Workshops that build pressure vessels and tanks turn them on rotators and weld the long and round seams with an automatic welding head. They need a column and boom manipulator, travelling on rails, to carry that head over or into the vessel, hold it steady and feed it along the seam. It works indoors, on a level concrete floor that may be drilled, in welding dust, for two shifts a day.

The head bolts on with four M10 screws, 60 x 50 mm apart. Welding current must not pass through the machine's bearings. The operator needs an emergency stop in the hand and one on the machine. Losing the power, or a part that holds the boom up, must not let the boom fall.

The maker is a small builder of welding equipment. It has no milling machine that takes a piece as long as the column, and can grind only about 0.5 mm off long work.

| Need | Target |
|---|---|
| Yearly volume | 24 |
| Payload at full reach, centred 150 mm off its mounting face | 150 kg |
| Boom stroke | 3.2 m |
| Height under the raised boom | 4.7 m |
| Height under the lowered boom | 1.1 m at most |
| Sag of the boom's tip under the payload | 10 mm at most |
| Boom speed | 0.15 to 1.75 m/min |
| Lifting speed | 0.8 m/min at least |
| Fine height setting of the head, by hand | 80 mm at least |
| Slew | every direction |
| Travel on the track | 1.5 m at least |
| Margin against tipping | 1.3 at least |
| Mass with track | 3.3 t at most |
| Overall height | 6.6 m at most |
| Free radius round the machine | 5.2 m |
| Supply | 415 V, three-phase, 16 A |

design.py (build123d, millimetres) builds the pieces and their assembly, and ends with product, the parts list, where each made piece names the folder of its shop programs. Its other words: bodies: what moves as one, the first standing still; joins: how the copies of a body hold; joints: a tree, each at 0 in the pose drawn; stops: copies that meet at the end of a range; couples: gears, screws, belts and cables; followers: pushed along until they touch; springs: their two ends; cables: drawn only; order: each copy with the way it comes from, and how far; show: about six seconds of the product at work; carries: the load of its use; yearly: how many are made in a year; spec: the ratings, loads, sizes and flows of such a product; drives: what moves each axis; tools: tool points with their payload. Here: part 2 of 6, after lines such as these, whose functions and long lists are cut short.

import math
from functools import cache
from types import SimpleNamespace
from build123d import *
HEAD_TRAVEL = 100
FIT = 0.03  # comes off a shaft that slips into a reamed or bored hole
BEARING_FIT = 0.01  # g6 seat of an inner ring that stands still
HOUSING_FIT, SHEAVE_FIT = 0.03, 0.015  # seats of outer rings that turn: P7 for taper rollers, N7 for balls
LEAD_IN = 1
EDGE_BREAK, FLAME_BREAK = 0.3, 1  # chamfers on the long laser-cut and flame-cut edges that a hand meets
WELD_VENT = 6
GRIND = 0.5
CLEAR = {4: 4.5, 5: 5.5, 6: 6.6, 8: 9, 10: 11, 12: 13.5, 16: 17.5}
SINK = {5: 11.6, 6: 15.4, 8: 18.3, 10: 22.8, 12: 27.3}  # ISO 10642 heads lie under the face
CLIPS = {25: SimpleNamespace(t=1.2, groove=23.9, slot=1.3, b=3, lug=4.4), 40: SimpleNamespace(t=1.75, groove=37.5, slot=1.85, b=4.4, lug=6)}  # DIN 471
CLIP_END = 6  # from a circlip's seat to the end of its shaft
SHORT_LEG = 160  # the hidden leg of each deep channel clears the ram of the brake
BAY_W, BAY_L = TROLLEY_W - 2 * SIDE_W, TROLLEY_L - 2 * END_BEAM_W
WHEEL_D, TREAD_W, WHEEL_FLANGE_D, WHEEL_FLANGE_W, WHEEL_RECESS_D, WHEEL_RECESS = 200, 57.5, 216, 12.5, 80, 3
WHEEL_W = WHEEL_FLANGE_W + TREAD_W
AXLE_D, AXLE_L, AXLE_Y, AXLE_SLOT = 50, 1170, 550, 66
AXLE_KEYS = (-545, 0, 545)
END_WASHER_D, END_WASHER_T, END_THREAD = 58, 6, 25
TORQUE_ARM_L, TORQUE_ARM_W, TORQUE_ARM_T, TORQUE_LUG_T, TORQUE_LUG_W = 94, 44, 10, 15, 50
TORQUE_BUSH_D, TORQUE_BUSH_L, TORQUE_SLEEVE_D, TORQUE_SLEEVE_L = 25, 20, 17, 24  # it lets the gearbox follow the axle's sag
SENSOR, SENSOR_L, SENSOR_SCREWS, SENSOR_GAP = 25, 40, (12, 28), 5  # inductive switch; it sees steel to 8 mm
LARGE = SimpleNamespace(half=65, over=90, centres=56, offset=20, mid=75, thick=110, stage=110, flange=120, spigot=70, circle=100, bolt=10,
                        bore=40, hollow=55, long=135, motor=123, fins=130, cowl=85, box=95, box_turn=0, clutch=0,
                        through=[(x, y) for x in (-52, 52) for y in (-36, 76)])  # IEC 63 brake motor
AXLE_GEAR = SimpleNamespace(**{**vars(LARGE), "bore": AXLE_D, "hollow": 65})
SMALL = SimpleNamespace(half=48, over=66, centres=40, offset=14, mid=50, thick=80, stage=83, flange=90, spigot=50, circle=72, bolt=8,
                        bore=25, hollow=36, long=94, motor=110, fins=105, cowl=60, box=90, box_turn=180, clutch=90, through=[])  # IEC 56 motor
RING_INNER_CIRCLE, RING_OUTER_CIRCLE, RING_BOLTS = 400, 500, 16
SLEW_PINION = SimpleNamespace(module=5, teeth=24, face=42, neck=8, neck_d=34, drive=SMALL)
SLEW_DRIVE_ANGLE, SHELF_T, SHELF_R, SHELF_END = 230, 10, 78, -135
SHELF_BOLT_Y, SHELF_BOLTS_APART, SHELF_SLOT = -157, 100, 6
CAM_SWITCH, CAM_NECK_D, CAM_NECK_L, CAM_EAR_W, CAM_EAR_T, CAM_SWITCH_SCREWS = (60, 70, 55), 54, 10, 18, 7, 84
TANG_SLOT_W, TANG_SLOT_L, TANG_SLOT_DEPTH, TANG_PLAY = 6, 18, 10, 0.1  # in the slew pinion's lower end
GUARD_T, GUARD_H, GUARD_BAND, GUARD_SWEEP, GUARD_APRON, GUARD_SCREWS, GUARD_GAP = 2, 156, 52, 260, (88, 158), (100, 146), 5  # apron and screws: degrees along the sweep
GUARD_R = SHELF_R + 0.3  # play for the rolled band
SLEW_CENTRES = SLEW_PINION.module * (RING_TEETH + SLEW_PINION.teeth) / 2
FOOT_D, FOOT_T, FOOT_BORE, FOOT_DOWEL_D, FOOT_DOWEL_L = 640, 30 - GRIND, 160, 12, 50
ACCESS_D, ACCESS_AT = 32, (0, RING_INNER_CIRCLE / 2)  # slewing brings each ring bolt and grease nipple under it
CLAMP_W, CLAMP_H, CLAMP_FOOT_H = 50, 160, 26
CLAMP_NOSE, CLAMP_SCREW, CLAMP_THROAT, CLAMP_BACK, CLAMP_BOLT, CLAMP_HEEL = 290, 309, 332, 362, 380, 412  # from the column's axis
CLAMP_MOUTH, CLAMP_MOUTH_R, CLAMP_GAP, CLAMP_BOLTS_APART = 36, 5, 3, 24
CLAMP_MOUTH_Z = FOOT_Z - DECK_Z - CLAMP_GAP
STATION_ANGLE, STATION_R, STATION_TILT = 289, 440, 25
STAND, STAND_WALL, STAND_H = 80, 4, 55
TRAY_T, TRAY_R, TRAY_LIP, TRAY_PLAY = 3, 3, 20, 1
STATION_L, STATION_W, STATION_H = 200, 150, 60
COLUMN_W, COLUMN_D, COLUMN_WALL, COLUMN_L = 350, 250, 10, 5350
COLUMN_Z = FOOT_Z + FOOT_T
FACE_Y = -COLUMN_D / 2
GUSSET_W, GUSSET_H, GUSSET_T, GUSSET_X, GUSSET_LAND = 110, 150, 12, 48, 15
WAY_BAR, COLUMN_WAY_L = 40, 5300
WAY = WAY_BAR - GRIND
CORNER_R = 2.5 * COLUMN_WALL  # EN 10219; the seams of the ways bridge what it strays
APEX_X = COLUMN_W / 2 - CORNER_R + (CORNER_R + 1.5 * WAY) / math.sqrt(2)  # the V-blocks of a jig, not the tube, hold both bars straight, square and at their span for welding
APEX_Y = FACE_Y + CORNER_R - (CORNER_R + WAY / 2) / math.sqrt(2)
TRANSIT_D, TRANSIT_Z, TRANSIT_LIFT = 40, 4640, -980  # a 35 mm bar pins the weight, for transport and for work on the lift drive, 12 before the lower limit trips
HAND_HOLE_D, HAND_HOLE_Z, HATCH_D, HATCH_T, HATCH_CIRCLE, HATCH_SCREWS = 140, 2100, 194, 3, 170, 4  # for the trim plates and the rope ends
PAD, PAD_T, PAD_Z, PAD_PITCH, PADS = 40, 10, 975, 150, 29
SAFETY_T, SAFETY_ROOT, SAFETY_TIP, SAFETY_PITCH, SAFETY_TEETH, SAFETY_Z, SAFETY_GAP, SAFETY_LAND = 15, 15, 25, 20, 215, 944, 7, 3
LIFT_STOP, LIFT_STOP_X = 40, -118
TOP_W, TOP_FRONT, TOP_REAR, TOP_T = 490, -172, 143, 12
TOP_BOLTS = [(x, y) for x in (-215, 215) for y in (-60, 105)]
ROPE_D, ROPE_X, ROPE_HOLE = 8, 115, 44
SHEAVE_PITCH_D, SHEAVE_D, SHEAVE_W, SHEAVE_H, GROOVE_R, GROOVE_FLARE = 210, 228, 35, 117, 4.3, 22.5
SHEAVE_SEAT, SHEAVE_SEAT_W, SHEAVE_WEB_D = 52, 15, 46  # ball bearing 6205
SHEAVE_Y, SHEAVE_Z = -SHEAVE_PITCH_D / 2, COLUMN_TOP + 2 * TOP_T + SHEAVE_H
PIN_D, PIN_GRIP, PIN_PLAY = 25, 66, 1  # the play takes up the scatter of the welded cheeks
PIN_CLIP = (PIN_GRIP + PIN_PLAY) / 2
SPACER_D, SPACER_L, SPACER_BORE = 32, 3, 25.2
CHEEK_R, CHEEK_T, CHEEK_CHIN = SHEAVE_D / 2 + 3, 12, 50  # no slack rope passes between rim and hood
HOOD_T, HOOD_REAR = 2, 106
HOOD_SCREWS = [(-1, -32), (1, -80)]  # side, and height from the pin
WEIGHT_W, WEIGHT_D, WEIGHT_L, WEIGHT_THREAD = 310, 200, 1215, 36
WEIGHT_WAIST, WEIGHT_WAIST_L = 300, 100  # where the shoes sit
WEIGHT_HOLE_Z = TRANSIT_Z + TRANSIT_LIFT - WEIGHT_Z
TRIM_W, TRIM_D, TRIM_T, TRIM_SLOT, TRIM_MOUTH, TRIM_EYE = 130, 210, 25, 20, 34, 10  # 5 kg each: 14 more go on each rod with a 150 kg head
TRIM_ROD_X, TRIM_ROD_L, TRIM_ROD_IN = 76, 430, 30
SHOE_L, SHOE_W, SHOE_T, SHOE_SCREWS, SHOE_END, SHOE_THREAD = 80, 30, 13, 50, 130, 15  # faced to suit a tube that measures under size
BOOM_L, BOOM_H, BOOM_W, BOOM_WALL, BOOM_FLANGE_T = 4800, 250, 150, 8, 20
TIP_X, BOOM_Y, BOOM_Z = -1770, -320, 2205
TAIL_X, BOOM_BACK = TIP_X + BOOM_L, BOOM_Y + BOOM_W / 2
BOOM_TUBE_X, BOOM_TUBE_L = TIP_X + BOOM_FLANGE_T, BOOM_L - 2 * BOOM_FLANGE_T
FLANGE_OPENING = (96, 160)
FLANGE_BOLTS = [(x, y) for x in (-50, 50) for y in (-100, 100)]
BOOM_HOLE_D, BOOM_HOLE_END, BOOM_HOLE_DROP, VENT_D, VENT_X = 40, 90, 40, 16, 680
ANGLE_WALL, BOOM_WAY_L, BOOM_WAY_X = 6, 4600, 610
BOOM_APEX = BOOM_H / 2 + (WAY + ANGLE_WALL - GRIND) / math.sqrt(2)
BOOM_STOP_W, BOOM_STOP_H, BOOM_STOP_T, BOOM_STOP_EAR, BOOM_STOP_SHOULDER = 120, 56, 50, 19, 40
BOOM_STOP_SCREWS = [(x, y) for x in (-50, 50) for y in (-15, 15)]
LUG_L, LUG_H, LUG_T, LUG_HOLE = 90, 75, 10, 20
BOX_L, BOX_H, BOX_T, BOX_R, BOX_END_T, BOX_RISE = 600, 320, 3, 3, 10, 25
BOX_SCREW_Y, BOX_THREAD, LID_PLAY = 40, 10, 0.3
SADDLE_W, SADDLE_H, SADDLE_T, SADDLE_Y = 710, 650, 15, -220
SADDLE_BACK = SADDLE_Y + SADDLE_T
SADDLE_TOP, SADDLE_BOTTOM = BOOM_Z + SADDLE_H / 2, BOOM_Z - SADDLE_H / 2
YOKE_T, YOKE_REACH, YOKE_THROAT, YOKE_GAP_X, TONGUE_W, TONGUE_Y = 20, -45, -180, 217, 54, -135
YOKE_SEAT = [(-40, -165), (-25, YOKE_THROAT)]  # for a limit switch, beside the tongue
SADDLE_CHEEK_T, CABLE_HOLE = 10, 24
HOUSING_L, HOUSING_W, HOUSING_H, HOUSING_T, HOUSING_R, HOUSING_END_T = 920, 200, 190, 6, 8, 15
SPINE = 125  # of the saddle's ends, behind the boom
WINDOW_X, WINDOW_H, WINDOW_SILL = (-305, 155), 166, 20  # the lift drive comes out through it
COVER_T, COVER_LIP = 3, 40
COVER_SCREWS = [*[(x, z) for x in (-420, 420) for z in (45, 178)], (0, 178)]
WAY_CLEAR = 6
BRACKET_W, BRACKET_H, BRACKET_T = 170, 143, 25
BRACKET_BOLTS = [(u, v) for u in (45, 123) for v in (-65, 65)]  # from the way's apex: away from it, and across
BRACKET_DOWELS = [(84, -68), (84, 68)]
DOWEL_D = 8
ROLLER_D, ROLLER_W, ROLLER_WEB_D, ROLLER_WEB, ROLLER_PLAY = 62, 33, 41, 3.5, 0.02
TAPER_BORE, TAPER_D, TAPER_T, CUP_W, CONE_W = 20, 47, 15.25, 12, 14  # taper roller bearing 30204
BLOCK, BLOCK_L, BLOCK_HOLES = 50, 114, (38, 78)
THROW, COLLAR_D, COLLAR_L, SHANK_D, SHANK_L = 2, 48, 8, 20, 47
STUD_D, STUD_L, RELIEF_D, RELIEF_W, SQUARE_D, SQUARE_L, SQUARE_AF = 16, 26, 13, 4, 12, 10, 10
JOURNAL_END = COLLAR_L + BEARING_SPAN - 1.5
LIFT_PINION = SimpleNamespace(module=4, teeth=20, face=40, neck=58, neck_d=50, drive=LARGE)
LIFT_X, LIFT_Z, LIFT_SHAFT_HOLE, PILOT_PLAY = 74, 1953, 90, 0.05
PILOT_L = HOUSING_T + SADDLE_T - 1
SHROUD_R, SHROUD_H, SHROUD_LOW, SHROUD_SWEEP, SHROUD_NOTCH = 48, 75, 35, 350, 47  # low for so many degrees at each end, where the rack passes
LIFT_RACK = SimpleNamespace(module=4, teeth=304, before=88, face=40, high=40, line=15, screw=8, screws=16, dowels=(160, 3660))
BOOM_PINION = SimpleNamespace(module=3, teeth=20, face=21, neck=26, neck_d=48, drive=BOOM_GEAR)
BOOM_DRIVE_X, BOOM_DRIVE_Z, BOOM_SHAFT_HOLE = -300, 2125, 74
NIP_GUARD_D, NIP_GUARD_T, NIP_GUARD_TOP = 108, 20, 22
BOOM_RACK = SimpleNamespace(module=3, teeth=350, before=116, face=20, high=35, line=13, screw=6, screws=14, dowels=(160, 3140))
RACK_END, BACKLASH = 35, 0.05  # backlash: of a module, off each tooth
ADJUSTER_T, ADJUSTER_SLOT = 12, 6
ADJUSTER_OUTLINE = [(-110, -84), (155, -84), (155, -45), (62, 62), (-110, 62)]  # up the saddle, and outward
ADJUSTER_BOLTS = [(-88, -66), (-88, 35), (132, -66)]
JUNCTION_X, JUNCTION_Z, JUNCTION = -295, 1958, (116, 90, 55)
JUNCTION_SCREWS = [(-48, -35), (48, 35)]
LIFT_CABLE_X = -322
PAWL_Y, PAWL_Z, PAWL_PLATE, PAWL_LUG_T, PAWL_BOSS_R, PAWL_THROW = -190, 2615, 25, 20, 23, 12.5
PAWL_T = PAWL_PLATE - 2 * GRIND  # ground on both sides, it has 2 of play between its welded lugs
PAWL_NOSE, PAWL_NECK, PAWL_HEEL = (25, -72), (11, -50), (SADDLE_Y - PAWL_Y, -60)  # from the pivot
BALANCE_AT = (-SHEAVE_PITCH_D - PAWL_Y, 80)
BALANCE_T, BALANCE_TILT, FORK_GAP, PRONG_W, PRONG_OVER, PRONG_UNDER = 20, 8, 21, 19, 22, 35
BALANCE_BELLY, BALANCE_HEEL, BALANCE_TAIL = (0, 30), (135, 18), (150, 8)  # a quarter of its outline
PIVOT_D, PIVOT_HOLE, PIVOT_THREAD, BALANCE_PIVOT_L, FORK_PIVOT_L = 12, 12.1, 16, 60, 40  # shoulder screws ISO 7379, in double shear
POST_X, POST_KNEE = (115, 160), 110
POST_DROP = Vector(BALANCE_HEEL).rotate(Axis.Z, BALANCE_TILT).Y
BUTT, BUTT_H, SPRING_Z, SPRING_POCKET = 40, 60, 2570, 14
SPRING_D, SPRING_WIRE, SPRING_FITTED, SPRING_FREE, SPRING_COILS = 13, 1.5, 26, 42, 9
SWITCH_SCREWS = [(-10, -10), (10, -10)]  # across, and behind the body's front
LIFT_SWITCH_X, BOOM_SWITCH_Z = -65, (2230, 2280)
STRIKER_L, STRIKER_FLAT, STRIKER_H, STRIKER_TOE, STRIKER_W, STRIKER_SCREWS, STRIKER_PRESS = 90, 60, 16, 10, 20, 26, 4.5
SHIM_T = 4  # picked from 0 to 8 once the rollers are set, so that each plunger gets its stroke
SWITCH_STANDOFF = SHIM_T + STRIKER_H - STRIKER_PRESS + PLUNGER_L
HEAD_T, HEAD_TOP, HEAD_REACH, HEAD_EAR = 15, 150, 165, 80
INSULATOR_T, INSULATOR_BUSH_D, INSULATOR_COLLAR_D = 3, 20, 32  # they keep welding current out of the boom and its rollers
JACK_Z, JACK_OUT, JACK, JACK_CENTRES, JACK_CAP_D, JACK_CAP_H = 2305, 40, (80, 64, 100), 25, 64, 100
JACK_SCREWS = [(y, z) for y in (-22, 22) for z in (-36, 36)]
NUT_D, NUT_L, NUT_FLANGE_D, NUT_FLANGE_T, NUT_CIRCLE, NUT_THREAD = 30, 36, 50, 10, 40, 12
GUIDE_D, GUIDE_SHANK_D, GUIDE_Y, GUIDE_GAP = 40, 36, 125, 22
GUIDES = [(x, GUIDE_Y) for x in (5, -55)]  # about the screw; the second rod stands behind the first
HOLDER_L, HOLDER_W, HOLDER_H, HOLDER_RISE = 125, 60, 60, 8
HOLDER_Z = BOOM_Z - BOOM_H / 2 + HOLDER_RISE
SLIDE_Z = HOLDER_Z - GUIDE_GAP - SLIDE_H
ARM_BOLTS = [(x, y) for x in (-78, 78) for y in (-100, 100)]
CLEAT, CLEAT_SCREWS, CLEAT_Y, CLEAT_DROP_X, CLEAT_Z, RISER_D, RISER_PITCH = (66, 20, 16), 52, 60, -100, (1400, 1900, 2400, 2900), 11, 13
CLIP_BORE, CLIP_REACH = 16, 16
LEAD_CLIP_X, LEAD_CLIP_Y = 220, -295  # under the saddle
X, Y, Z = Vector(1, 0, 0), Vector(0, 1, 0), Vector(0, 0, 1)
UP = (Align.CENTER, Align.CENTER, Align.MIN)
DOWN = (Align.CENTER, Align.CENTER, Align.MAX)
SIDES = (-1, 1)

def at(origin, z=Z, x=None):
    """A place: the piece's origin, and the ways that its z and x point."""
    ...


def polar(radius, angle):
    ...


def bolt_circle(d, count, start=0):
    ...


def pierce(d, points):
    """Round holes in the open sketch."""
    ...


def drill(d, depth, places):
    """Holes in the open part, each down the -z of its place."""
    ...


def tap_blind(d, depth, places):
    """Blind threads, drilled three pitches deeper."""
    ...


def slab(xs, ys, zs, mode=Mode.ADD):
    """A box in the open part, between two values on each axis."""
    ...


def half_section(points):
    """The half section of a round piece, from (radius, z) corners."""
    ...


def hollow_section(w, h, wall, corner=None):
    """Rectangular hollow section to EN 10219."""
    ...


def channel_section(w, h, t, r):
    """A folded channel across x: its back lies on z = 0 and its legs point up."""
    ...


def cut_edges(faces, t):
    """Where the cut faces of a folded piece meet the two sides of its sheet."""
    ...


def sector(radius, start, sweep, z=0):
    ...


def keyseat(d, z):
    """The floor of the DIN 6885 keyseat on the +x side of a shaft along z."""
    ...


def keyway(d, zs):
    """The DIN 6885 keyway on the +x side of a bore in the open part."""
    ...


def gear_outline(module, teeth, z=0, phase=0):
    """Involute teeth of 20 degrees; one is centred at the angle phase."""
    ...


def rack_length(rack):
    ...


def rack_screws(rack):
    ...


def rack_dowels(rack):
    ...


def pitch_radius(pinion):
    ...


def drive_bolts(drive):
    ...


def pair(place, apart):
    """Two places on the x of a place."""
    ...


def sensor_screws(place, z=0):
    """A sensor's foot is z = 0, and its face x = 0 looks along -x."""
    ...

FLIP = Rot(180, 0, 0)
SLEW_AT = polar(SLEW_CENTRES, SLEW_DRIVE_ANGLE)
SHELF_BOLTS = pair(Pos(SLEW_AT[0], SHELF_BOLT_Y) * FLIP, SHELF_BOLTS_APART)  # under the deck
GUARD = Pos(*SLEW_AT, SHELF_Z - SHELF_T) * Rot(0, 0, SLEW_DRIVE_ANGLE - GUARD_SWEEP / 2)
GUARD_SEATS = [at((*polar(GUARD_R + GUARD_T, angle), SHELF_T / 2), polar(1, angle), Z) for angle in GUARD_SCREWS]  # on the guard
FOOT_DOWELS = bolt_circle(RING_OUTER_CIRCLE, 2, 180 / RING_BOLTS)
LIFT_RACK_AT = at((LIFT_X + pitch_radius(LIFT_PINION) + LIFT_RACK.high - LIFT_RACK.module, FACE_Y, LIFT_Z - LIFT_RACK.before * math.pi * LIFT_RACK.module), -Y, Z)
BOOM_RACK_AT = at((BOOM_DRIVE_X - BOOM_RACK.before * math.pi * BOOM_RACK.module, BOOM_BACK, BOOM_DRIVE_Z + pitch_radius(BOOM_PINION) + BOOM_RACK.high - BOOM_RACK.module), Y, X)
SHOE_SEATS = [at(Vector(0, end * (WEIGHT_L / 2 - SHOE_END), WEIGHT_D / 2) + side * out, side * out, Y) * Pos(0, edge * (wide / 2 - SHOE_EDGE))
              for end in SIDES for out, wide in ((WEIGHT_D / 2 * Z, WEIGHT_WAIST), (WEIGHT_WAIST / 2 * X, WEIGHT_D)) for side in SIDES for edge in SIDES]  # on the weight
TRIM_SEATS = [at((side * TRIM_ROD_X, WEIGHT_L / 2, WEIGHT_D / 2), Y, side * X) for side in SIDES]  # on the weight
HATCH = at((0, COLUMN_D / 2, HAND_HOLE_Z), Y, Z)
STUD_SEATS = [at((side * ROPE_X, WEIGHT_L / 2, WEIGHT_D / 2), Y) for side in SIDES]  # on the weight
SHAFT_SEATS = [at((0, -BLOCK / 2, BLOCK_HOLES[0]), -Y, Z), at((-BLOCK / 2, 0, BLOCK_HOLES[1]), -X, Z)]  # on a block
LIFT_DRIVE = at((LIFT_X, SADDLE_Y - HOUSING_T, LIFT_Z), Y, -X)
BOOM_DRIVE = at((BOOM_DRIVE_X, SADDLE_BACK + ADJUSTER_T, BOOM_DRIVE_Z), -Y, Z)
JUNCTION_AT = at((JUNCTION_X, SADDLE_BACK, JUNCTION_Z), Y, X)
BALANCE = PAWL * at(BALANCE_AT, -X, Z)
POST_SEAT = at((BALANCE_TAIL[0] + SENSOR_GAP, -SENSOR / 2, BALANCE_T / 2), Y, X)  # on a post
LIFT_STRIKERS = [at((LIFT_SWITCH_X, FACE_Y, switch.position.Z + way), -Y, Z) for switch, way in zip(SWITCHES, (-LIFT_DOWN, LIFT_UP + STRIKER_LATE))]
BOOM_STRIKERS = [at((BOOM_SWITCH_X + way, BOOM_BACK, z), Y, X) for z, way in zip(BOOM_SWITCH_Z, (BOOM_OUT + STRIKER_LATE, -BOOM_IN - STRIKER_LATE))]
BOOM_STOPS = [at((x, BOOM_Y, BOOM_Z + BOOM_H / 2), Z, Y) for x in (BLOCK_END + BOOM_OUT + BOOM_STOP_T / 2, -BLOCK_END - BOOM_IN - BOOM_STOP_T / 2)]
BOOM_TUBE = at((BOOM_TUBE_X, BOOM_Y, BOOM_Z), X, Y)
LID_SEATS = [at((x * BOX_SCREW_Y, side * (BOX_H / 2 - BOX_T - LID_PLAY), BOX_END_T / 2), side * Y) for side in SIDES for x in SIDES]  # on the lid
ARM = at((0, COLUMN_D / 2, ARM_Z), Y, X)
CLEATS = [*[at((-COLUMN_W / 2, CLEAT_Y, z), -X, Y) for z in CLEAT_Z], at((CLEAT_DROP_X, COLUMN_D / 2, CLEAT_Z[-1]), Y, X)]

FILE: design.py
def make_slew_shelf():
    """Holds the slew gearbox out from under the deck; its slots set the pinion's mesh."""
    with BuildPart() as shelf:
        with BuildSketch():
            Circle(SHELF_R)
            Rectangle(2 * SHELF_R, SHELF_END - SLEW_AT[1], align=(Align.CENTER, Align.MIN))
            pierce(SMALL.spigot + 0.5, [(0, 0)])
            pierce(CLEAR[SMALL.bolt], bolt_circle(SMALL.circle, 4, SLEW_DRIVE_ANGLE + 45))
            pierce(5, bolt_circle(CAM_SWITCH_SCREWS, 2, SLEW_DRIVE_ANGLE + 90))
            with Locations(*[bolt.position - SLEW_AT for bolt in SHELF_BOLTS]):
                SlotCenterToCenter(SHELF_SLOT, CLEAR[12], SLEW_DRIVE_ANGLE, mode=Mode.SUBTRACT)
        extrude(amount=SHELF_T)
        tap_blind(5, BOX_THREAD + GUARD_T, [Rot(0, 0, GUARD.orientation.Z) * seat for seat in GUARD_SEATS])
    return shelf.part


def make_pinion_guard():
    """A band round the slew pinion; its apron is screwed to the edge of the shelf."""
    with BuildPart() as guard:
        extrude(sector(GUARD_R + GUARD_T, 0, GUARD_SWEEP, GUARD_H - GUARD_BAND), GUARD_BAND, dir=Z)
        extrude(sector(GUARD_R + GUARD_T, GUARD_APRON[0], GUARD_APRON[1] - GUARD_APRON[0], -SHELF_T / 2), GUARD_H, dir=Z)
        Hole(GUARD_R)
        drill(CLEAR[5], 3 * GUARD_T, [seat * Pos(0, 0, GUARD_T) for seat in GUARD_SEATS])
    return guard.part


def make_guard_lid():
    """Covers the pinion where the foot flange doesn't."""
    with BuildPart() as lid:
        with BuildSketch():
            Circle(GUARD_R + GUARD_T)
            pierce(FOOT_D + 2 * GUARD_GAP, [polar(-SLEW_CENTRES, GUARD_SWEEP / 2)])
        extrude(amount=GUARD_T)
    return lid.part


def make_torque_arm():
    with BuildPart() as arm:
        with BuildSketch():
            Circle(AXLE_GEAR.half)
            SlotCenterPoint((-TORQUE_ARM_L / 2, 0), (0, 0), TORQUE_ARM_W)
            pierce(AXLE_GEAR.spigot + 0.5, [(0, 0)])
            pierce(CLEAR[AXLE_GEAR.bolt], drive_bolts(AXLE_GEAR))
            pierce(TORQUE_BUSH_D, [(-TORQUE_ARM_L, 0)])
        extrude(amount=TORQUE_ARM_T)
    return arm.part


def make_torque_lug():
    with BuildPart() as lug:
        with BuildSketch():
            with Locations((AXLE_Y + TORQUE_ARM_L - BAY_L / 2, 0)):
                Rectangle(46, TORQUE_LUG_W, align=(Align.MIN, Align.CENTER))
            pierce(12, [(0, 0)])
        extrude(amount=TORQUE_LUG_T)
    return lug.part


def wheel_outline():
    return [(WHEEL_FLANGE_D / 2 - 2, 0), (WHEEL_FLANGE_D / 2, 2), (WHEEL_FLANGE_D / 2, WHEEL_FLANGE_W - 2), (WHEEL_D / 2, WHEEL_FLANGE_W),
            (WHEEL_D / 2, WHEEL_W - 2), (WHEEL_D / 2 - 2, WHEEL_W)]


def plain_bore(d, z0, z1, lead=LEAD_IN):
    return [(d / 2 + lead, z0), (d / 2, z0 + lead), (d / 2, z1 - lead), (d / 2 + lead, z1)]


def wheel_bore():
    """The bearing's inner ring reaches into the recess."""
    return [(WHEEL_RECESS_D / 2 + LEAD_IN, 0), (WHEEL_RECESS_D / 2, LEAD_IN), (WHEEL_RECESS_D / 2, WHEEL_RECESS), *plain_bore(AXLE_D, WHEEL_RECESS, WHEEL_W)]


def make_wheel():
    with BuildPart() as wheel:
        revolve(half_section(wheel_outline() + wheel_bore()[::-1]), Axis.Z)
        keyway(AXLE_D, (0, WHEEL_W))
    return wheel.part


def make_axle():
    with BuildPart() as axle:
        Cylinder((AXLE_D - FIT) / 2, AXLE_L)
        chamfer(axle.edges().filter_by(GeomType.CIRCLE), 0.4)
        for z in AXLE_KEYS:
            extrude(keyseat(AXLE_D, z), AXLE_D, mode=Mode.SUBTRACT)
        tap_blind(12, END_THREAD, [at((0, 0, side * AXLE_L / 2), side * Z) for side in SIDES])
    return axle.part


def make_end_washer():
    with BuildPart() as washer:
        with BuildSketch():
            Circle(END_WASHER_D / 2)
            pierce(CLEAR[12], [(0, 0)])
        extrude(amount=END_WASHER_T)
    return washer.part


def make_clamp_body():
    """It reaches over the rim of the foot flange, on which its screw bears as a brake."""
    corners = [(CLAMP_NOSE, 0), (CLAMP_HEEL, 0), (CLAMP_HEEL, CLAMP_FOOT_H), (CLAMP_BACK, CLAMP_FOOT_H), (CLAMP_BACK, CLAMP_H - 12), (CLAMP_BACK - 12, CLAMP_H), (CLAMP_NOSE, CLAMP_H)]
    with BuildPart() as clamp:
        with BuildSketch():
            Polygon(*[(r - CLAMP_SCREW, z) for r, z in corners], align=None)
            with Locations((CLAMP_THROAT - CLAMP_SCREW, CLAMP_MOUTH_Z)):
                RectangleRounded(CLAMP_H, CLAMP_MOUTH, CLAMP_MOUTH_R, align=(Align.MAX, Align.MIN), mode=Mode.SUBTRACT)
        extrude(amount=CLAMP_W)
        drill(12, CLAMP_H - CLAMP_MOUTH_Z - CLAMP_MOUTH, [at((0, CLAMP_H, CLAMP_W / 2), Y)])
        drill(CLEAR[10], CLAMP_FOOT_H, pair(at((CLAMP_BOLT - CLAMP_SCREW, CLAMP_FOOT_H, CLAMP_W / 2), Y, Z), CLAMP_BOLTS_APART))
    return clamp.part


def make_station_stand():
    with BuildPart() as stand:
        extrude(hollow_section(STAND, STAND, STAND_WALL), 2 * STAND_H)
        split(bisect_by=Plane(Pos(0, 0, STAND_H) * Rot(0, STATION_TILT, 0)), keep=Keep.BOTTOM)
    return stand.part


def make_station_tray():
    """The pendant lies in it against the lower lip, and is lifted out for use."""
    bend, wide = TRAY_T + TRAY_R, STATION_W + 2 * (TRAY_T + TRAY_PLAY)
    half = STATION_L / 2 - TRAY_R
    with BuildPart() as tray:
        extrude(channel_section(wide, TRAY_LIP, TRAY_T, TRAY_R), half, both=True)
        extrude(channel_section(STATION_L + 2 * TRAY_T, TRAY_LIP, TRAY_T, TRAY_R).rotate(Axis.Z, 90), wide / 2 - bend, both=True)
        split(bisect_by=Plane.YZ.offset(bend - half))
        drill(WELD_VENT, TRAY_T, [Pos(-STAND / 4, 0, TRAY_T)])  # vents the stand
    return tray.part


# ================================================================ gears
def pinion_outline(pinion, stock=0):
    """Shank, neck and gear blank; z = 0 is the shoulder that seats on the hollow shaft."""
    shank, end = (pinion.drive.bore - FIT) / 2 + stock, -pinion.drive.long - CLIP_END
    tip, top = pitch_radius(pinion) + pinion.module, pinion.neck + pinion.face
    return [(shank - LEAD_IN, end), (shank, end + LEAD_IN), (shank, 0), (pinion.neck_d / 2, 0), (pinion.neck_d / 2, pinion.neck), (tip, pinion.neck), (tip, top)]


def clip_groove(d, seat, way):
    """The half section of a DIN 471 groove that begins at seat and runs up (1) or down (-1)."""
    clip = CLIPS[d]
    low, high = sorted((seat, seat + way * clip.slot))
    return half_section([(clip.groove / 2, low), (d / 2, low), (d / 2, high), (clip.groove / 2, high)])


def pinion_shaft(pinion):
    drive = pinion.drive
    with BuildPart() as shaft:
        stem = pinion_outline(pinion)[:-2]
        revolve(half_section([(0, stem[0][1]), *stem, (0, pinion.neck)]), Axis.Z)
        extrude(gear_outline(pinion.module, pinion.teeth, pinion.neck), pinion.face, dir=Z)
        revolve(clip_groove(drive.bore, -drive.long, -1), Axis.Z, mode=Mode.SUBTRACT)
        extrude(keyseat(drive.bore, -drive.long / 2), drive.bore, mode=Mode.SUBTRACT)
    return shaft.part


def make_slew_pinion():
    """A slot in its lower end turns the cam switch."""
    with BuildPart() as pinion:
        add(pinion_shaft(SLEW_PINION))
        with BuildSketch(Plane.XY.offset(-SMALL.long - CLIP_END)):
            SlotOverall(TANG_SLOT_L, TANG_SLOT_W)
        extrude(amount=TANG_SLOT_DEPTH, mode=Mode.SUBTRACT)
    return pinion.part


def make_lift_pinion():
    return pinion_shaft(LIFT_PINION)


def make_boom_pinion():
    return pinion_shaft(BOOM_PINION)


def gear_rack(rack):
    """It lies on its side along x, teeth to +y, and begins and ends in the middle of a gap."""
    pitch, slope, root = math.pi * rack.module, math.tan(math.radians(20)), rack.high - 2.25 * rack.module
    half = pitch / 4 - BACKLASH * rack.module / 2
    foot, crest = half + 1.25 * rack.module * slope, half - rack.module * slope
    teeth = [((k + 0.5) * pitch + x, y) for k in range(rack.teeth) for x, y in ((-foot, root), (-crest, rack.high), (crest, rack.high), (foot, root))]
    with BuildPart() as bar:
        with BuildSketch():
            Polygon((0, 0), (rack_length(rack), 0), (rack_length(rack), root), *teeth[::-1], (0, root), align=None)
            pierce(DOWEL_D, rack_dowels(rack))
        extrude(amount=rack.face)
        with Locations(*[(x, y, rack.face) for x, y in rack_screws(rack)]):
            CounterSinkHole(CLEAR[rack.screw] / 2, SINK[rack.screw] / 2, rack.face, 90)
    return bar.part


def make_lift_rack():
    return gear_rack(LIFT_RACK)


def make_boom_rack():
    return gear_rack(BOOM_RACK)


# ================================================================ column
def make_foot_flange():
    """Two dowels centre and clock the column on the slewing ring."""
    with BuildPart() as flange:
        with BuildSketch():
            Circle(FOOT_D / 2)
            pierce(FOOT_BORE, [(0, 0)])
            pierce(ACCESS_D, [ACCESS_AT])
            pierce(CLEAR[16], bolt_circle(RING_OUTER_CIRCLE, RING_BOLTS))
            pierce(FOOT_DOWEL_D, FOOT_DOWELS)
        extrude(amount=FOOT_T)
    return flange.part


def make_column():
    holes = [(8, [LIFT_RACK_AT * Pos(*spot) for spot in rack_screws(LIFT_RACK)]),
             (DOWEL_D, [LIFT_RACK_AT * Pos(*spot) for spot in rack_dowels(LIFT_RACK)]),
             (5, [place for striker in LIFT_STRIKERS for place in pair(striker, STRIKER_SCREWS)]),
             (5, [place for cleat in CLEATS for place in pair(cleat, CLEAT_SCREWS)]),
             (6, [HATCH * Pos(*spot) for spot in bolt_circle(HATCH_CIRCLE, HATCH_SCREWS)]),
             (HAND_HOLE_D, [HATCH]),
             (10, [ARM * Pos(*spot) for spot in ARM_BOLTS]),
             (TRANSIT_D, [at((side * COLUMN_W / 2, 0, TRANSIT_Z), side * X) for side in SIDES])]
    with BuildPart() as column:
        extrude(hollow_section(COLUMN_W, COLUMN_D, COLUMN_WALL, CORNER_R), COLUMN_L)
        for d, places in holes:
            drill(d, COLUMN_WALL, [Pos(0, 0, -COLUMN_Z) * place for place in places])
    return column.part


def make_hatch():
    with BuildPart() as hatch:
        with BuildSketch():
            Circle(HATCH_D / 2)
            pierce(CLEAR[6], bolt_circle(HATCH_CIRCLE, HATCH_SCREWS))
        extrude(amount=HATCH_T)
    return hatch.part


def make_column_way():
    """Bright square bar; the rollers run on its two ground faces, x = 0 and y = 0."""
    with BuildPart() as way:
        Box(WAY, WAY, COLUMN_WAY_L, align=(Align.MIN, Align.MIN, Align.CENTER))
    return way.part


def make_gusset():
    with BuildPart() as gusset:
        with BuildSketch():
            Polygon((GUSSET_LAND, 0), (GUSSET_W, 0), (GUSSET_W, GUSSET_LAND), (GUSSET_LAND, GUSSET_H), (0, GUSSET_H), (0, GUSSET_LAND), align=None)
        extrude(amount=GUSSET_T)
    return gusset.part


def make_rack_pad():
    with BuildPart() as pad:
        Box(PAD, PAD_T, PAD)
    return pad.part

def make_safety_rack():
    """Ratchet teeth whose flat faces look up the column, toward +x."""
    tooth = ((0, SAFETY_ROOT), (SAFETY_GAP, SAFETY_ROOT), (SAFETY_PITCH - SAFETY_LAND, SAFETY_TIP), (SAFETY_PITCH, SAFETY_TIP))
    teeth = [(k * SAFETY_PITCH + x, y) for k in range(SAFETY_TEETH) for x, y in tooth]
    with BuildPart() as rack:
        with BuildSketch():
            Polygon((0, 0), (SAFETY_TEETH * SAFETY_PITCH, 0), *teeth[::-1], align=None)
        extrude(amount=SAFETY_T)
    return rack.part


def make_lift_stop():
    with BuildPart() as stop:
        Box(LIFT_STOP, LIFT_STOP, LIFT_STOP, align=UP)
    return stop.part


def make_striker():
    """A cam with two ramps, for a limit switch."""
    with BuildPart() as striker:
        Box(STRIKER_L, STRIKER_W, STRIKER_H, align=UP)
        with BuildSketch(Plane.XZ):
            for side in SIDES:
                Polygon(*[(side * STRIKER_FLAT / 2, STRIKER_H), (side * STRIKER_L / 2, STRIKER_TOE), (side * STRIKER_L / 2, STRIKER_H)][::side], align=None)
        extrude(amount=STRIKER_W, both=True, mode=Mode.SUBTRACT)
        with Locations(*pair(Pos(0, 0, STRIKER_H), STRIKER_SCREWS)):
            CounterSinkHole(CLEAR[5] / 2, SINK[5] / 2, counter_sink_angle=90)
    return striker.part


def make_striker_shim():
    with BuildPart() as shim:
        with BuildSketch():
            Rectangle(STRIKER_L, STRIKER_W)
            pierce(CLEAR[5], pair(Pos(), STRIKER_SCREWS))
        extrude(amount=SHIM_T)
    return shim.part


def top_outline():
    with BuildSketch() as outline:
        with Locations((0, TOP_FRONT)):
            RectangleRounded(TOP_W, TOP_REAR - TOP_FRONT, 6, align=(Align.CENTER, Align.MIN))
    return outline.sketch


def make_top_flange():
    with BuildPart() as flange:
        with BuildSketch():
            add(top_outline())
            RectangleRounded(COLUMN_W - 2 * COLUMN_WALL, COLUMN_D - 2 * COLUMN_WALL, CORNER_R - COLUMN_WALL, mode=Mode.SUBTRACT)
            pierce(12, TOP_BOLTS)
        extrude(amount=TOP_T)
    return flange.part


def make_top_plate():
    with BuildPart() as plate:
        with BuildSketch():
            add(top_outline())
            pierce(CLEAR[12], TOP_BOLTS)
            pierce(ROPE_HOLE, [(side * ROPE_X, 0) for side in SIDES])
        extrude(amount=TOP_T)
    return plate.part


def make_sheave_cheek():
    with BuildPart() as cheek:
        with BuildSketch():
            with BuildLine():
                CenterArc((0, 0), CHEEK_R, 0, 180)
                Polyline((-CHEEK_R, 0), (-CHEEK_R, -CHEEK_CHIN), (TOP_FRONT - SHEAVE_Y, -SHEAVE_H), (CHEEK_R, -SHEAVE_H), (CHEEK_R, 0))
            make_face()
            pierce(PIN_D, [(0, 0)])
        extrude(amount=CHEEK_T)
        tap_blind(5, BOX_THREAD, [at((side * CHEEK_R, y, CHEEK_T / 2), side * X) for side, y in HOOD_SCREWS])
    return cheek.part


def make_hood():
    with BuildPart() as hood:
        with BuildSketch():
            with BuildLine():
                for radius in (CHEEK_R, CHEEK_R + HOOD_T):
                    CenterArc((0, 0), radius, 0, 180)
                for side, leg in ((-1, CHEEK_CHIN), (1, HOOD_REAR)):
                    Polyline((side * CHEEK_R, 0), (side * CHEEK_R, -leg), (side * (CHEEK_R + HOOD_T), -leg), (side * (CHEEK_R + HOOD_T), 0))
            make_face()
        extrude(amount=PIN_GRIP / 2, both=True)
        drill(CLEAR[5], HOOD_T, hood_seats())
    return hood.part


def hood_seats():
    return [seat for side, y in HOOD_SCREWS for seat in pair(at((side * (CHEEK_R + HOOD_T), y, 0), side * X, Z), PIN_GRIP - CHEEK_T)]


def make_lifting_eye():
    with BuildPart() as eye:
        with BuildSketch():
            Rectangle(80, 45, align=(Align.CENTER, Align.MIN))
            with Locations((0, 45)):
                Circle(40)
            pierce(36, [(0, 45)])
        extrude(amount=TOP_T)
    return eye.part


def stepped_bore(seat, web_d, web, width, lead=0.5):
    """Two bearing seats with a web between them."""
    half = [(seat / 2 + lead, width / 2), (seat / 2, width / 2 - lead), (seat / 2, web / 2), (web_d / 2, web / 2)]
    return [(r, -z) for r, z in half] + half[::-1]


def plain_outline(d, z0, z1, lead=LEAD_IN):
    return [(d / 2 - lead, z0), (d / 2, z0 + lead), (d / 2, z1 - lead), (d / 2 - lead, z1)]


def sheave_bore():
    return stepped_bore(SHEAVE_SEAT - SHEAVE_FIT, SHEAVE_WEB_D, SHEAVE_W - 2 * SHEAVE_SEAT_W, SHEAVE_W)


GROOVE_CENTRE = (SHEAVE_PITCH_D - ROPE_D) / 2 + GROOVE_R


def make_sheave():
    with BuildPart() as sheave:
        revolve(half_section(plain_outline(SHEAVE_D, -SHEAVE_W / 2, SHEAVE_W / 2) + sheave_bore()[::-1]), Axis.Z)
        with BuildSketch(Plane.XZ):
            with BuildLine():
                bed = CenterArc((GROOVE_CENTRE, 0), GROOVE_R, 90 + GROOVE_FLARE, 180 - 2 * GROOVE_FLARE)
                Polyline(bed @ 1, bed @ 1 + polar(2 * ROPE_D, -GROOVE_FLARE), bed @ 0 + polar(2 * ROPE_D, GROOVE_FLARE), bed @ 0)
            make_face()
        revolve(axis=Axis.Z, mode=Mode.SUBTRACT)
    return sheave.part


def make_sheave_spacer():
    with BuildPart() as spacer:
        Cylinder(SPACER_D / 2, SPACER_L, align=UP)
        Hole(SPACER_BORE / 2)
    return spacer.part


def pin_outline():
    return plain_outline(PIN_D - FIT, -PIN_CLIP - CLIP_END, PIN_CLIP + CLIP_END)


def make_pin():
    """Carries a sheave, or the pawl."""
    with BuildPart() as pin:
        revolve(solid_section(pin_outline()), Axis.Z)
        for side in SIDES:
            revolve(clip_groove(PIN_D, side * PIN_CLIP, side), Axis.Z, mode=Mode.SUBTRACT)
    return pin.part


def solid_section(outline):
    return half_section([(0, outline[0][1]), *outline, (0, outline[-1][1])])


def make_counterweight():
    """With its trim plates it equals saddle, boom and whatever head is fitted, so that they stay put without the drive."""
    with BuildPart() as weight:
        with BuildSketch():
            Rectangle(WEIGHT_W, WEIGHT_L)
            with GridLocations(WEIGHT_W, WEIGHT_L - 2 * SHOE_END, 2, 2):
                RectangleRounded(WEIGHT_W - WEIGHT_WAIST, WEIGHT_WAIST_L, 4, mode=Mode.SUBTRACT)
        extrude(amount=WEIGHT_D)
        tap_blind(16, WEIGHT_THREAD, STUD_SEATS + TRIM_SEATS)
        tap_blind(6, SHOE_THREAD, [place for seat in SHOE_SEATS for place in pair(seat, SHOE_SCREWS)])
        drill(TRANSIT_D, WEIGHT_W, [at((WEIGHT_W / 2, WEIGHT_HOLE_Z - WEIGHT_L / 2, WEIGHT_D / 2), X)])
    return weight.part


def make_trim_plate():
    """Goes in through the hand hole between the two rods, and sideways on to one of them; the mouth of its slot clears the rope's stud."""
    with BuildPart() as plate:
        with BuildSketch():
            with Locations((-TRIM_EYE, 0)):
                RectangleRounded(TRIM_W, TRIM_D, 6)
            SlotCenterPoint((TRIM_W / 2, 0), (0, 0), TRIM_SLOT, mode=Mode.SUBTRACT)
            SlotCenterPoint((TRIM_W / 2, 0), (ROPE_X - TRIM_ROD_X, 0), TRIM_MOUTH, mode=Mode.SUBTRACT)
        extrude(amount=TRIM_T)
    return plate.part


def make_weight_shoe():
    with BuildPart() as shoe:
        Box(SHOE_L, SHOE_W, SHOE_T, align=UP)
        with Locations(*pair(Pos(0, 0, SHOE_T), SHOE_SCREWS)):
            CounterSinkHole(CLEAR[6] / 2, SINK[6] / 2, counter_sink_angle=90)
    return shoe.part


# ================================================================ saddle
def on_saddle(place, points):
    """Points of a place, as they lie on the saddle plate."""
    return [((spot := (place * Pos(*point)).position).X, spot.Z - BOOM_Z) for point in points]


def make_saddle_plate():
    with BuildPart() as plate:
        with BuildSketch():
            Rectangle(SADDLE_W, SADDLE_H - 2 * YOKE_T)
            pierce(LIFT_SHAFT_HOLE, on_saddle(LIFT_DRIVE, [(0, 0)]))
            pierce(LARGE.bolt, on_saddle(LIFT_DRIVE, LARGE.through))
            pierce(BOOM_SHAFT_HOLE, on_saddle(BOOM_DRIVE, [(0, 0)]))
            pierce(10, on_saddle(BOOM_DRIVE, ADJUSTER_BOLTS))
            pierce(5, on_saddle(JUNCTION_AT, JUNCTION_SCREWS))
            pierce(CABLE_HOLE, [(LIFT_CABLE_X, JUNCTION_Z - BOOM_Z)])
        extrude(amount=SADDLE_T)
    return plate.part


def pilot_profiles():
    return plain_outline(LIFT_SHAFT_HOLE - PILOT_PLAY, 0, PILOT_L), plain_bore(LARGE.spigot - HOUSING_FIT, 0, PILOT_L, 0.5)


def make_pilot_ring():
    """Pressed on the lift gearbox's spigot, it centres the pinion in the saddle plate and bears the tooth force."""
    outside, bore = pilot_profiles()
    with BuildPart() as ring:
        revolve(half_section(outside + bore[::-1]), Axis.Z)
    return ring.part


def make_yoke():
    """Reaches round the ways and carries two roller brackets; its tongue meets a lift stop."""
    tongue = [LIFT_STOP_X + TONGUE_W / 2, LIFT_STOP_X - TONGUE_W / 2]
    with BuildPart() as yoke:
        with BuildSketch() as outline:
            Polygon((-SADDLE_W / 2, SADDLE_Y), (SADDLE_W / 2, SADDLE_Y), (SADDLE_W / 2, YOKE_REACH), (YOKE_GAP_X, YOKE_REACH), (YOKE_GAP_X, YOKE_THROAT),
                    *YOKE_SEAT[::-1], (tongue[0], YOKE_SEAT[0][1]), (tongue[0], TONGUE_Y), (tongue[1], TONGUE_Y), (tongue[1], YOKE_THROAT),
                    (-YOKE_GAP_X, YOKE_THROAT), (-YOKE_GAP_X, YOKE_REACH), (-SADDLE_W / 2, YOKE_REACH), align=None)
            fillet(outline.vertices().group_by(Axis.Y)[1], YOKE_T / 2)
            pierce(12, [(side * (APEX_X + u), APEX_Y + v) for side in SIDES for u, v in BRACKET_BOLTS])
            pierce(DOWEL_D, [(side * (APEX_X + u), APEX_Y + v) for side in SIDES for u, v in BRACKET_DOWELS])
            pierce(4, [(LIFT_SWITCH_X + x, FACE_Y - SWITCH_STANDOFF + y) for x, y in SWITCH_SCREWS])
        extrude(amount=YOKE_T)
    return yoke.part


def make_lift_guard():
    """A band round the lift pinion, from the saddle plate to 5 mm off the column and the rack."""
    with BuildPart() as guard:
        extrude(sector(SHROUD_R + GUARD_T, 0, SHROUD_SWEEP), SHROUD_LOW, dir=Z)
        extrude(sector(SHROUD_R + GUARD_T, SHROUD_NOTCH, SHROUD_SWEEP - 2 * SHROUD_NOTCH), SHROUD_H, dir=Z)
        Hole(SHROUD_R)
    return guard.part


def make_boom_guard():
    """Fills the gap between saddle plate and boom round the boom pinion, to 5 mm off the boom and the rack."""
    with BuildPart() as guard:
        with BuildSketch():
            Circle(NIP_GUARD_D / 2)
            pierce(BOOM_SHAFT_HOLE, [(0, 0)])
            with Locations((0, NIP_GUARD_TOP)):
                Rectangle(NIP_GUARD_D, NIP_GUARD_D, align=(Align.CENTER, Align.MIN), mode=Mode.SUBTRACT)
        extrude(amount=NIP_GUARD_T)
    return guard.part


def make_saddle_cheek():
    """Ties the yokes together and carries the boom's limit switches."""
    with BuildPart() as cheek:
        with BuildSketch():
            Rectangle(YOKE_REACH - SADDLE_BACK, SADDLE_H - 2 * YOKE_T, align=(Align.MIN, Align.CENTER))
            pierce(4, [(BOOM_BACK + SWITCH_STANDOFF - y - SADDLE_BACK, z + x - BOOM_Z) for z in BOOM_SWITCH_Z for x, y in SWITCH_SCREWS])
        extrude(amount=SADDLE_CHEEK_T)
    return cheek.part


def housing_channel():
    with BuildPart() as housing:
        extrude(channel_section(HOUSING_W, HOUSING_H, HOUSING_T, HOUSING_R), HOUSING_L / 2, both=True)
        slab((-HOUSING_L / 2, HOUSING_L / 2), (0, HOUSING_W / 2), (SHORT_LEG, HOUSING_H), Mode.SUBTRACT)
    return housing.part


def make_upper_housing():
    """The lower edges of both legs are broken."""
    with BuildPart() as housing:
        add(housing_channel())
        chamfer(housing.edges().filter_by(Axis.X).filter_by_position(Axis.Z, SHORT_LEG - 1, HOUSING_H + 1), EDGE_BREAK)
    return housing.part


def make_lower_housing():
    """The lift gearmotor lies in it, bolted through its rear leg to the saddle plate."""
    with BuildPart() as housing:
        add(housing_channel())
        slab(WINDOW_X, (-HOUSING_W / 2, WINDOW_SILL - HOUSING_W / 2), (0, WINDOW_H), Mode.SUBTRACT)
        shaft = at((LIFT_X, HOUSING_W / 2, LIFT_Z - SADDLE_BOTTOM), Y, -X)
        drill(LIFT_SHAFT_HOLE + 4, HOUSING_T, [shaft])
        drill(CLEAR[LARGE.bolt], HOUSING_T, [shaft * Pos(*spot) for spot in LARGE.through])
        drill(CABLE_HOLE, HOUSING_T, [at((LIFT_CABLE_X, HOUSING_W / 2, JUNCTION_Z - SADDLE_BOTTOM), Y)])
        drill(5, HOUSING_T, [at((x, -HOUSING_W / 2, z), -Y) for x, z in COVER_SCREWS] + pair(Pos(0, LEAD_CLIP_Y + CLIP_REACH - BOOM_Y) * FLIP, 2 * LEAD_CLIP_X))
    return housing.part


def cover_angle():
    """Lies over the whole front of the lower housing, and reaches under it."""
    with BuildPart() as cover:
        section = channel_section(2 * (HOUSING_H + COVER_T), COVER_LIP, COVER_T, HOUSING_R + HOUSING_T)
        extrude(Pos(0, HOUSING_H) * section, HOUSING_L / 2, both=True)
        split(bisect_by=Plane.XZ.offset(-HOUSING_H))
        drill(CLEAR[5], COVER_T, [Pos(x, y, COVER_T) for x, y in COVER_SCREWS])
    return cover.part


def make_housing_cover():
    """It is lifted off by hand, so its rim is broken on both faces."""
    with BuildPart() as cover:
        add(cover_angle())
        faces = cover.faces()
        rim = [faces.sort_by(Axis.X)[0], *[faces.sort_by(axis)[-1] for axis in (Axis.X, Axis.Y, Axis.Z)]]
        chamfer(cut_edges(rim, COVER_T), EDGE_BREAK)
    return cover.part


def make_saddle_end():
    """A C-frame round the boom: it closes both housings, carries their roller brackets and keeps them from spreading."""
    throat = SADDLE_H / 2 - HOUSING_H
    notch = BOOM_APEX + WAY_CLEAR - throat
    half = [(HOUSING_W / 2 + SPINE, throat), (HOUSING_W / 2, SADDLE_H / 2), (-HOUSING_W / 2, SADDLE_H / 2), (-HOUSING_W / 2, throat),
            (-notch, throat), (0, throat + notch), (notch, throat), (HOUSING_W / 2, throat)]
    with BuildPart() as end:
        with BuildSketch() as outline:
            Polygon(*half, *[(x, -y) for x, y in half[::-1]], align=None)
            rows, columns = outline.vertices().group_by(Axis.Y), outline.vertices().group_by(Axis.X)
            fillet([rows[0].sort_by(Axis.X)[0], rows[-1].sort_by(Axis.X)[0], *columns[-2], *columns[-1]], HOUSING_R + HOUSING_T)
            for d, holes in ((12, BRACKET_BOLTS), (DOWEL_D, BRACKET_DOWELS)):
                pierce(d, [(v, side * (BOOM_APEX + u)) for side in SIDES for u, v in holes])
        extrude(amount=HOUSING_END_T)
    return end.part


def make_bracket_plate():
    with BuildPart() as plate:
        with BuildSketch() as outline:
            with Locations((BRACKET_H, 0)):
                Rectangle(BRACKET_H - WAY_CLEAR / 2, BRACKET_W, align=(Align.MAX, Align.CENTER))
            chamfer(outline.vertices().group_by(Axis.X)[0], 25)
            fillet(outline.vertices().group_by(Axis.X)[-1], 12)
            pierce(CLEAR[12], BRACKET_BOLTS)
            pierce(DOWEL_D, BRACKET_DOWELS)
        extrude(amount=BRACKET_T)
    return plate.part


def make_roller_block():
    """Two eccentric shafts cross in it at a right angle."""
    with BuildPart() as block:
        Box(BLOCK, BLOCK, BLOCK_L, align=UP)
        with Locations(*SHAFT_SEATS):
            CounterSinkHole(SHANK_D / 2, SHANK_D / 2 + LEAD_IN, BLOCK, 90)
    return block.part


def stud_end(shoulder, way):
    """A relief and an M16 thread that run up (1) or down (-1) from a shoulder."""
    steps = [(RELIEF_D / 2, 0), (RELIEF_D / 2, RELIEF_W), (STUD_D / 2, RELIEF_W), (STUD_D / 2, STUD_L - 1.5), (STUD_D / 2 - 1.5, STUD_L)]
    return [(r, shoulder + way * z) for r, z in steps][::way]


def journal_outline():
    seat = (TAPER_BORE - BEARING_FIT) / 2
    return [(COLLAR_D / 2, 0), (COLLAR_D / 2, COLLAR_L), (seat, COLLAR_L), (seat, JOURNAL_END - 0.5), (seat - 0.5, JOURNAL_END), *stud_end(JOURNAL_END, 1)]


def shank_outline():
    shank, thread_end = (SHANK_D - FIT) / 2, -SHANK_L - STUD_L
    return [(SQUARE_D / 2, thread_end - SQUARE_L), (SQUARE_D / 2, thread_end), *stud_end(-SHANK_L, -1), (shank - 0.5, -SHANK_L), (shank, 0.5 - SHANK_L), (shank, 0)]


def make_eccentric_shaft():
    """Turned by its flats, it brings the roller up to the way; the collar backs the inner sealing ring."""
    with BuildPart() as journal:
        revolve(solid_section(journal_outline()), Axis.Z)
    with BuildPart() as shaft:
        revolve(solid_section(shank_outline()), Axis.Z)
        with Locations((THROW, 0, 0)):
            add(journal.part)
        with Locations(*[(0, side * (SQUARE_AF + SQUARE_D) / 2, -SHANK_L - STUD_L) for side in SIDES]):
            Box(SQUARE_D, SQUARE_D, SQUARE_L, align=DOWN, mode=Mode.SUBTRACT)
    return shaft.part


def roller_profiles(stock=0):
    """Tread and bore; stock stays on the diameters for grinding."""
    return (plain_outline(ROLLER_D + 2 * stock, -ROLLER_W / 2, ROLLER_W / 2, LEAD_IN + stock),
            stepped_bore(TAPER_D - HOUSING_FIT - 2 * stock, ROLLER_WEB_D, ROLLER_WEB, ROLLER_W, 0.5 + stock))


def make_roller():
    tread, bore = roller_profiles()
    with BuildPart() as roller:
        revolve(half_section(tread + bore[::-1]), Axis.Z)
    return roller.part


def make_adjuster_plate():
    """Carries the boom gearbox; its slots set the pinion's mesh."""
    with BuildPart() as plate:
        with BuildSketch() as outline:
            Polygon(*ADJUSTER_OUTLINE, align=None)
            fillet(outline.vertices(), 8)
            pierce(LARGE.spigot + 0.5, [(0, 0)])
            with Locations(*ADJUSTER_BOLTS):
                SlotCenterToCenter(ADJUSTER_SLOT, ADJUSTER_T, mode=Mode.SUBTRACT)
        extrude(amount=ADJUSTER_T)
        with Locations(*[(x, y, ADJUSTER_T) for x, y in drive_bolts(LARGE)]):
            CounterSinkHole(CLEAR[10] / 2, SINK[10] / 2, counter_sink_angle=90)
    return plate.part


def make_pawl_lug():
    foot = SADDLE_TOP - PAWL_Z
    with BuildPart() as lug:
        with BuildSketch():
            Circle(PAWL_BOSS_R)
            Polygon((SADDLE_Y - PAWL_Y, foot), (YOKE_THROAT - PAWL_Y, foot), (PAWL_BOSS_R, 0), (-PAWL_BOSS_R, 0), align=None)
            pierce(PIN_D, [(0, 0)])
        extrude(amount=PAWL_LUG_T)
    return lug.part


def make_pawl():
    """The ropes pull its heel on to the butt; when they slacken, the spring throws its nose into the safety rack. Its fork holds the balance beam."""
    (x, y), half = BALANCE_AT, FORK_GAP / 2 + PRONG_W
    root = y - PRONG_UNDER
    with BuildPart() as pawl:
        with BuildSketch():
            Circle(PAWL_BOSS_R)
            Polygon(PAWL_HEEL, PAWL_NOSE, PAWL_NECK, polar(PAWL_BOSS_R, -15), polar(PAWL_BOSS_R, 20), (x + half, root), (x + half, y + PRONG_OVER),
                    (x - half, y + PRONG_OVER), (x - half, root - PRONG_W), (PAWL_HEEL[0], 0), align=None)
            with Locations((x, root)):
                RectangleRounded(FORK_GAP, y, 4, align=(Align.CENTER, Align.MIN), mode=Mode.SUBTRACT)
            pierce(PIN_D, [(0, 0)])
        extrude(amount=PAWL_T)
        drill(PIVOT_HOLE, 2 * half, [at((x + half, y, PAWL_T / 2), X)])
    return pawl.part


def make_pawl_butt():
    with BuildPart() as butt:
        Box(BUTT, BUTT, BUTT_H, align=UP)
        drill(SPRING_POCKET, SPRING_FITTED, [at((0, BUTT / 2, SPRING_Z - SADDLE_TOP), Y)])
    return butt.part


def make_pawl_spring():
    with BuildPart() as spring:
        Cylinder(SPRING_D / 2, SPRING_FITTED, align=UP)
        Hole(SPRING_D / 2 - SPRING_WIRE)
    return spring.part


def make_balance_beam():
    """Shares the load between the two ropes. If one breaks, its heel lands on a post, and the pawl is still pulled straight."""
    quarter = [BALANCE_HEEL, (BALANCE_HEEL[0], BALANCE_TAIL[1]), BALANCE_TAIL]
    half = [*[(x, -y) for x, y in quarter], *quarter[::-1], BALANCE_BELLY]
    with BuildPart() as beam:
        with BuildSketch():
            Polygon(*half, *[(-x, -y) for x, y in half], align=None)
            pierce(PIVOT_HOLE, [(x, 0) for x in (-ROPE_X, 0, ROPE_X)])
        extrude(amount=BALANCE_T)
    return beam.part


def make_balance_post():
    """Its ledge stops the balance beam. A sensor on top sees the beam's tail only while both ropes pull."""
    foot, (inner, outer), face = SADDLE_TOP - BALANCE.position.Z, POST_X, POST_SEAT.position.X
    with BuildPart() as post:
        with BuildSketch():
            Polygon((inner, foot), (outer, foot), (outer, foot + POST_KNEE), (face + SENSOR_L, -POST_DROP), (face + SENSOR_L, -SENSOR / 2), (face, -SENSOR / 2),
                    (face, -POST_DROP), (inner, -POST_DROP), align=None)
        extrude(amount=BALANCE_T)
        tap_blind(4, NUT_THREAD, sensor_screws(POST_SEAT))
    return post.part


# ================================================================ boom
def make_boom():
    holes = [(6, [BOOM_RACK_AT * Pos(*spot) for spot in rack_screws(BOOM_RACK)]),
             (DOWEL_D, [BOOM_RACK_AT * Pos(*spot) for spot in rack_dowels(BOOM_RACK)]),
             (5, [place for striker in BOOM_STRIKERS for place in pair(striker, STRIKER_SCREWS)]),
             (6, [stop * Pos(*spot) for stop in BOOM_STOPS for spot in BOOM_STOP_SCREWS]),
             (VENT_D, [at((VENT_X, BOOM_Y - BOOM_W / 2, BOOM_Z), -Y)]),
             (BOOM_HOLE_D, [at((x, BOOM_Y + side * BOOM_W / 2, BOOM_Z - BOOM_HOLE_DROP), side * Y) for x in (TIP_X + BOOM_HOLE_END, TAIL_X - BOOM_HOLE_END) for side in SIDES])]
    with BuildPart() as boom:
        extrude(hollow_section(BOOM_W, BOOM_H, BOOM_WALL), BOOM_TUBE_L)
        for d, places in holes:
            drill(d, BOOM_WALL, [BOOM_TUBE.inverse() * place for place in places])
    return boom.part


def make_boom_way():
    """Equal angle, welded by its toes; the rollers run on its two ground faces, x = 0 and y = 0."""
    with BuildPart() as way:
        with BuildSketch():
            Rectangle(WAY, ANGLE_WALL - GRIND, align=Align.MIN)
            Rectangle(ANGLE_WALL - GRIND, WAY, align=Align.MIN)
        extrude(amount=BOOM_WAY_L / 2, both=True)
    return way.part


def make_boom_flange():
    with BuildPart() as flange:
        with BuildSketch():
            RectangleRounded(BOOM_W, BOOM_H, 6)
            RectangleRounded(*FLANGE_OPENING, 8, mode=Mode.SUBTRACT)
            pierce(16, FLANGE_BOLTS)
        extrude(amount=BOOM_FLANGE_T)
    return flange.part


def make_boom_lug():
    with BuildPart() as lug:
        with BuildSketch() as outline:
            Polygon((-LUG_L, 0), (0, 0), (0, LUG_H), (-LUG_HOLE, LUG_H), align=None)
            fillet(outline.vertices().group_by(Axis.Y)[-1], 8)
            pierce(LUG_HOLE, [(-25, 32)])
        extrude(amount=LUG_T)
    return lug.part


def make_boom_stop():
    """Bridges the upper way, and meets a roller block at the end of the stroke."""
    notch = BOOM_APEX - BOOM_H / 2 + WAY_CLEAR
    half = [(notch, 0), (BOOM_STOP_W / 2, 0), (BOOM_STOP_W / 2, BOOM_STOP_EAR), (BOOM_STOP_SHOULDER, BOOM_STOP_EAR), (BOOM_STOP_SHOULDER / 2, BOOM_STOP_H)]
    with BuildPart() as stop:
        with BuildSketch():
            Polygon((0, notch), *half, *[(-x, y) for x, y in half[::-1]], align=None)
        extrude(amount=BOOM_STOP_T)
        drill(CLEAR[6], BOOM_STOP_EAR, [at((x, BOOM_STOP_EAR, BOOM_STOP_T / 2 + z), Y) for x, z in BOOM_STOP_SCREWS])
    return stop.part


def box_channel():
    """Two of these are welded edge to edge into the tail box."""
    with BuildPart() as half:
        extrude(channel_section(BOX_H, BOOM_W / 2, BOX_T, BOX_R), BOX_L, dir=X)
        drill(CLEAR[5], BOX_T, [at((BOX_L - BOX_T - BOX_END_T / 2, side * BOX_H / 2, BOOM_W / 2 - BOX_SCREW_Y), side * Y) for side in SIDES])
    return half.part


def make_box_half():
    """Its rim is broken on both faces."""
    with BuildPart() as half:
        add(box_channel())
        ends, legs = half.faces().filter_by(Plane.YZ), half.faces().group_by(Axis.Z)[-1]
        chamfer(cut_edges(ends + legs, BOX_T), EDGE_BREAK)
    return half.part


def make_box_base():
    with BuildPart() as base:
        with BuildSketch():
            with Locations((0, BOX_RISE)):
                RectangleRounded(BOOM_W - 2 * BOX_T, BOX_H - 2 * BOX_T, BOX_R + 1)
            RectangleRounded(*FLANGE_OPENING, 8, mode=Mode.SUBTRACT)
            pierce(CLEAR[16], FLANGE_BOLTS)
        extrude(amount=BOX_END_T)
    return base.part


def make_box_lid():
    with BuildPart() as lid:
        with BuildSketch():
            RectangleRounded(BOOM_W - 2 * BOX_T - 1, BOX_H - 2 * (BOX_T + LID_PLAY), BOX_R + 1)
        extrude(amount=BOX_END_T)
        tap_blind(5, BOX_THREAD, LID_SEATS)
    return lid.part


# ================================================================ head slide
def make_head_plate():
    bottom = -BOOM_H / 2
    with BuildPart() as plate:
        with BuildSketch() as outline:
            Polygon((-BOOM_W / 2, bottom), (HEAD_REACH, bottom), (HEAD_REACH, bottom + HEAD_EAR), (BOOM_W / 2, HEAD_TOP), (-BOOM_W / 2, HEAD_TOP), align=None)
            fillet(outline.vertices(), 6)
            pierce(INSULATOR_BUSH_D + 0.5, FLANGE_BOLTS)
            pierce(8, [(y, JACK_Z - BOOM_Z + z) for y, z in JACK_SCREWS])
        extrude(amount=HEAD_T)
    return plate.part


def make_head_insulator():
    with BuildPart() as sheet:
        with BuildSketch():
            RectangleRounded(BOOM_W, BOOM_H, 6)
            pierce(CLEAR[16], FLANGE_BOLTS)
        extrude(amount=INSULATOR_T)
    return sheet.part

def make_guide_holder():
    with BuildPart() as holder:
        slab((JACK_OUT - HOLDER_L, JACK_OUT), (GUIDE_Y - HOLDER_W / 2, GUIDE_Y + HOLDER_W / 2), (0, HOLDER_H))
        with Locations(*[Pos(*guide) * FLIP for guide in GUIDES]):
            CounterSinkHole(GUIDE_SHANK_D / 2, GUIDE_SHANK_D / 2 + 0.5, HOLDER_H, 90)
    return holder.part


GUIDE_END = SLIDE_Z - HEAD_TRAVEL - HOLDER_Z


def guide_outline(stock=0):
    bar, shank, top = (GUIDE_D - 2 * FIT) / 2 + stock, (GUIDE_SHANK_D - BEARING_FIT) / 2 + stock, HOLDER_H - LEAD_IN
    return [(bar - LEAD_IN, GUIDE_END), (bar, GUIDE_END + LEAD_IN), (bar, 0), (shank, 0), (shank, top - LEAD_IN), (shank - LEAD_IN, top)]


def make_guide_rod():
    with BuildPart() as guide:
        revolve(solid_section(guide_outline()), Axis.Z)
        tap_blind(12, END_THREAD, [Pos(0, 0, HOLDER_H - LEAD_IN)])
    return guide.part
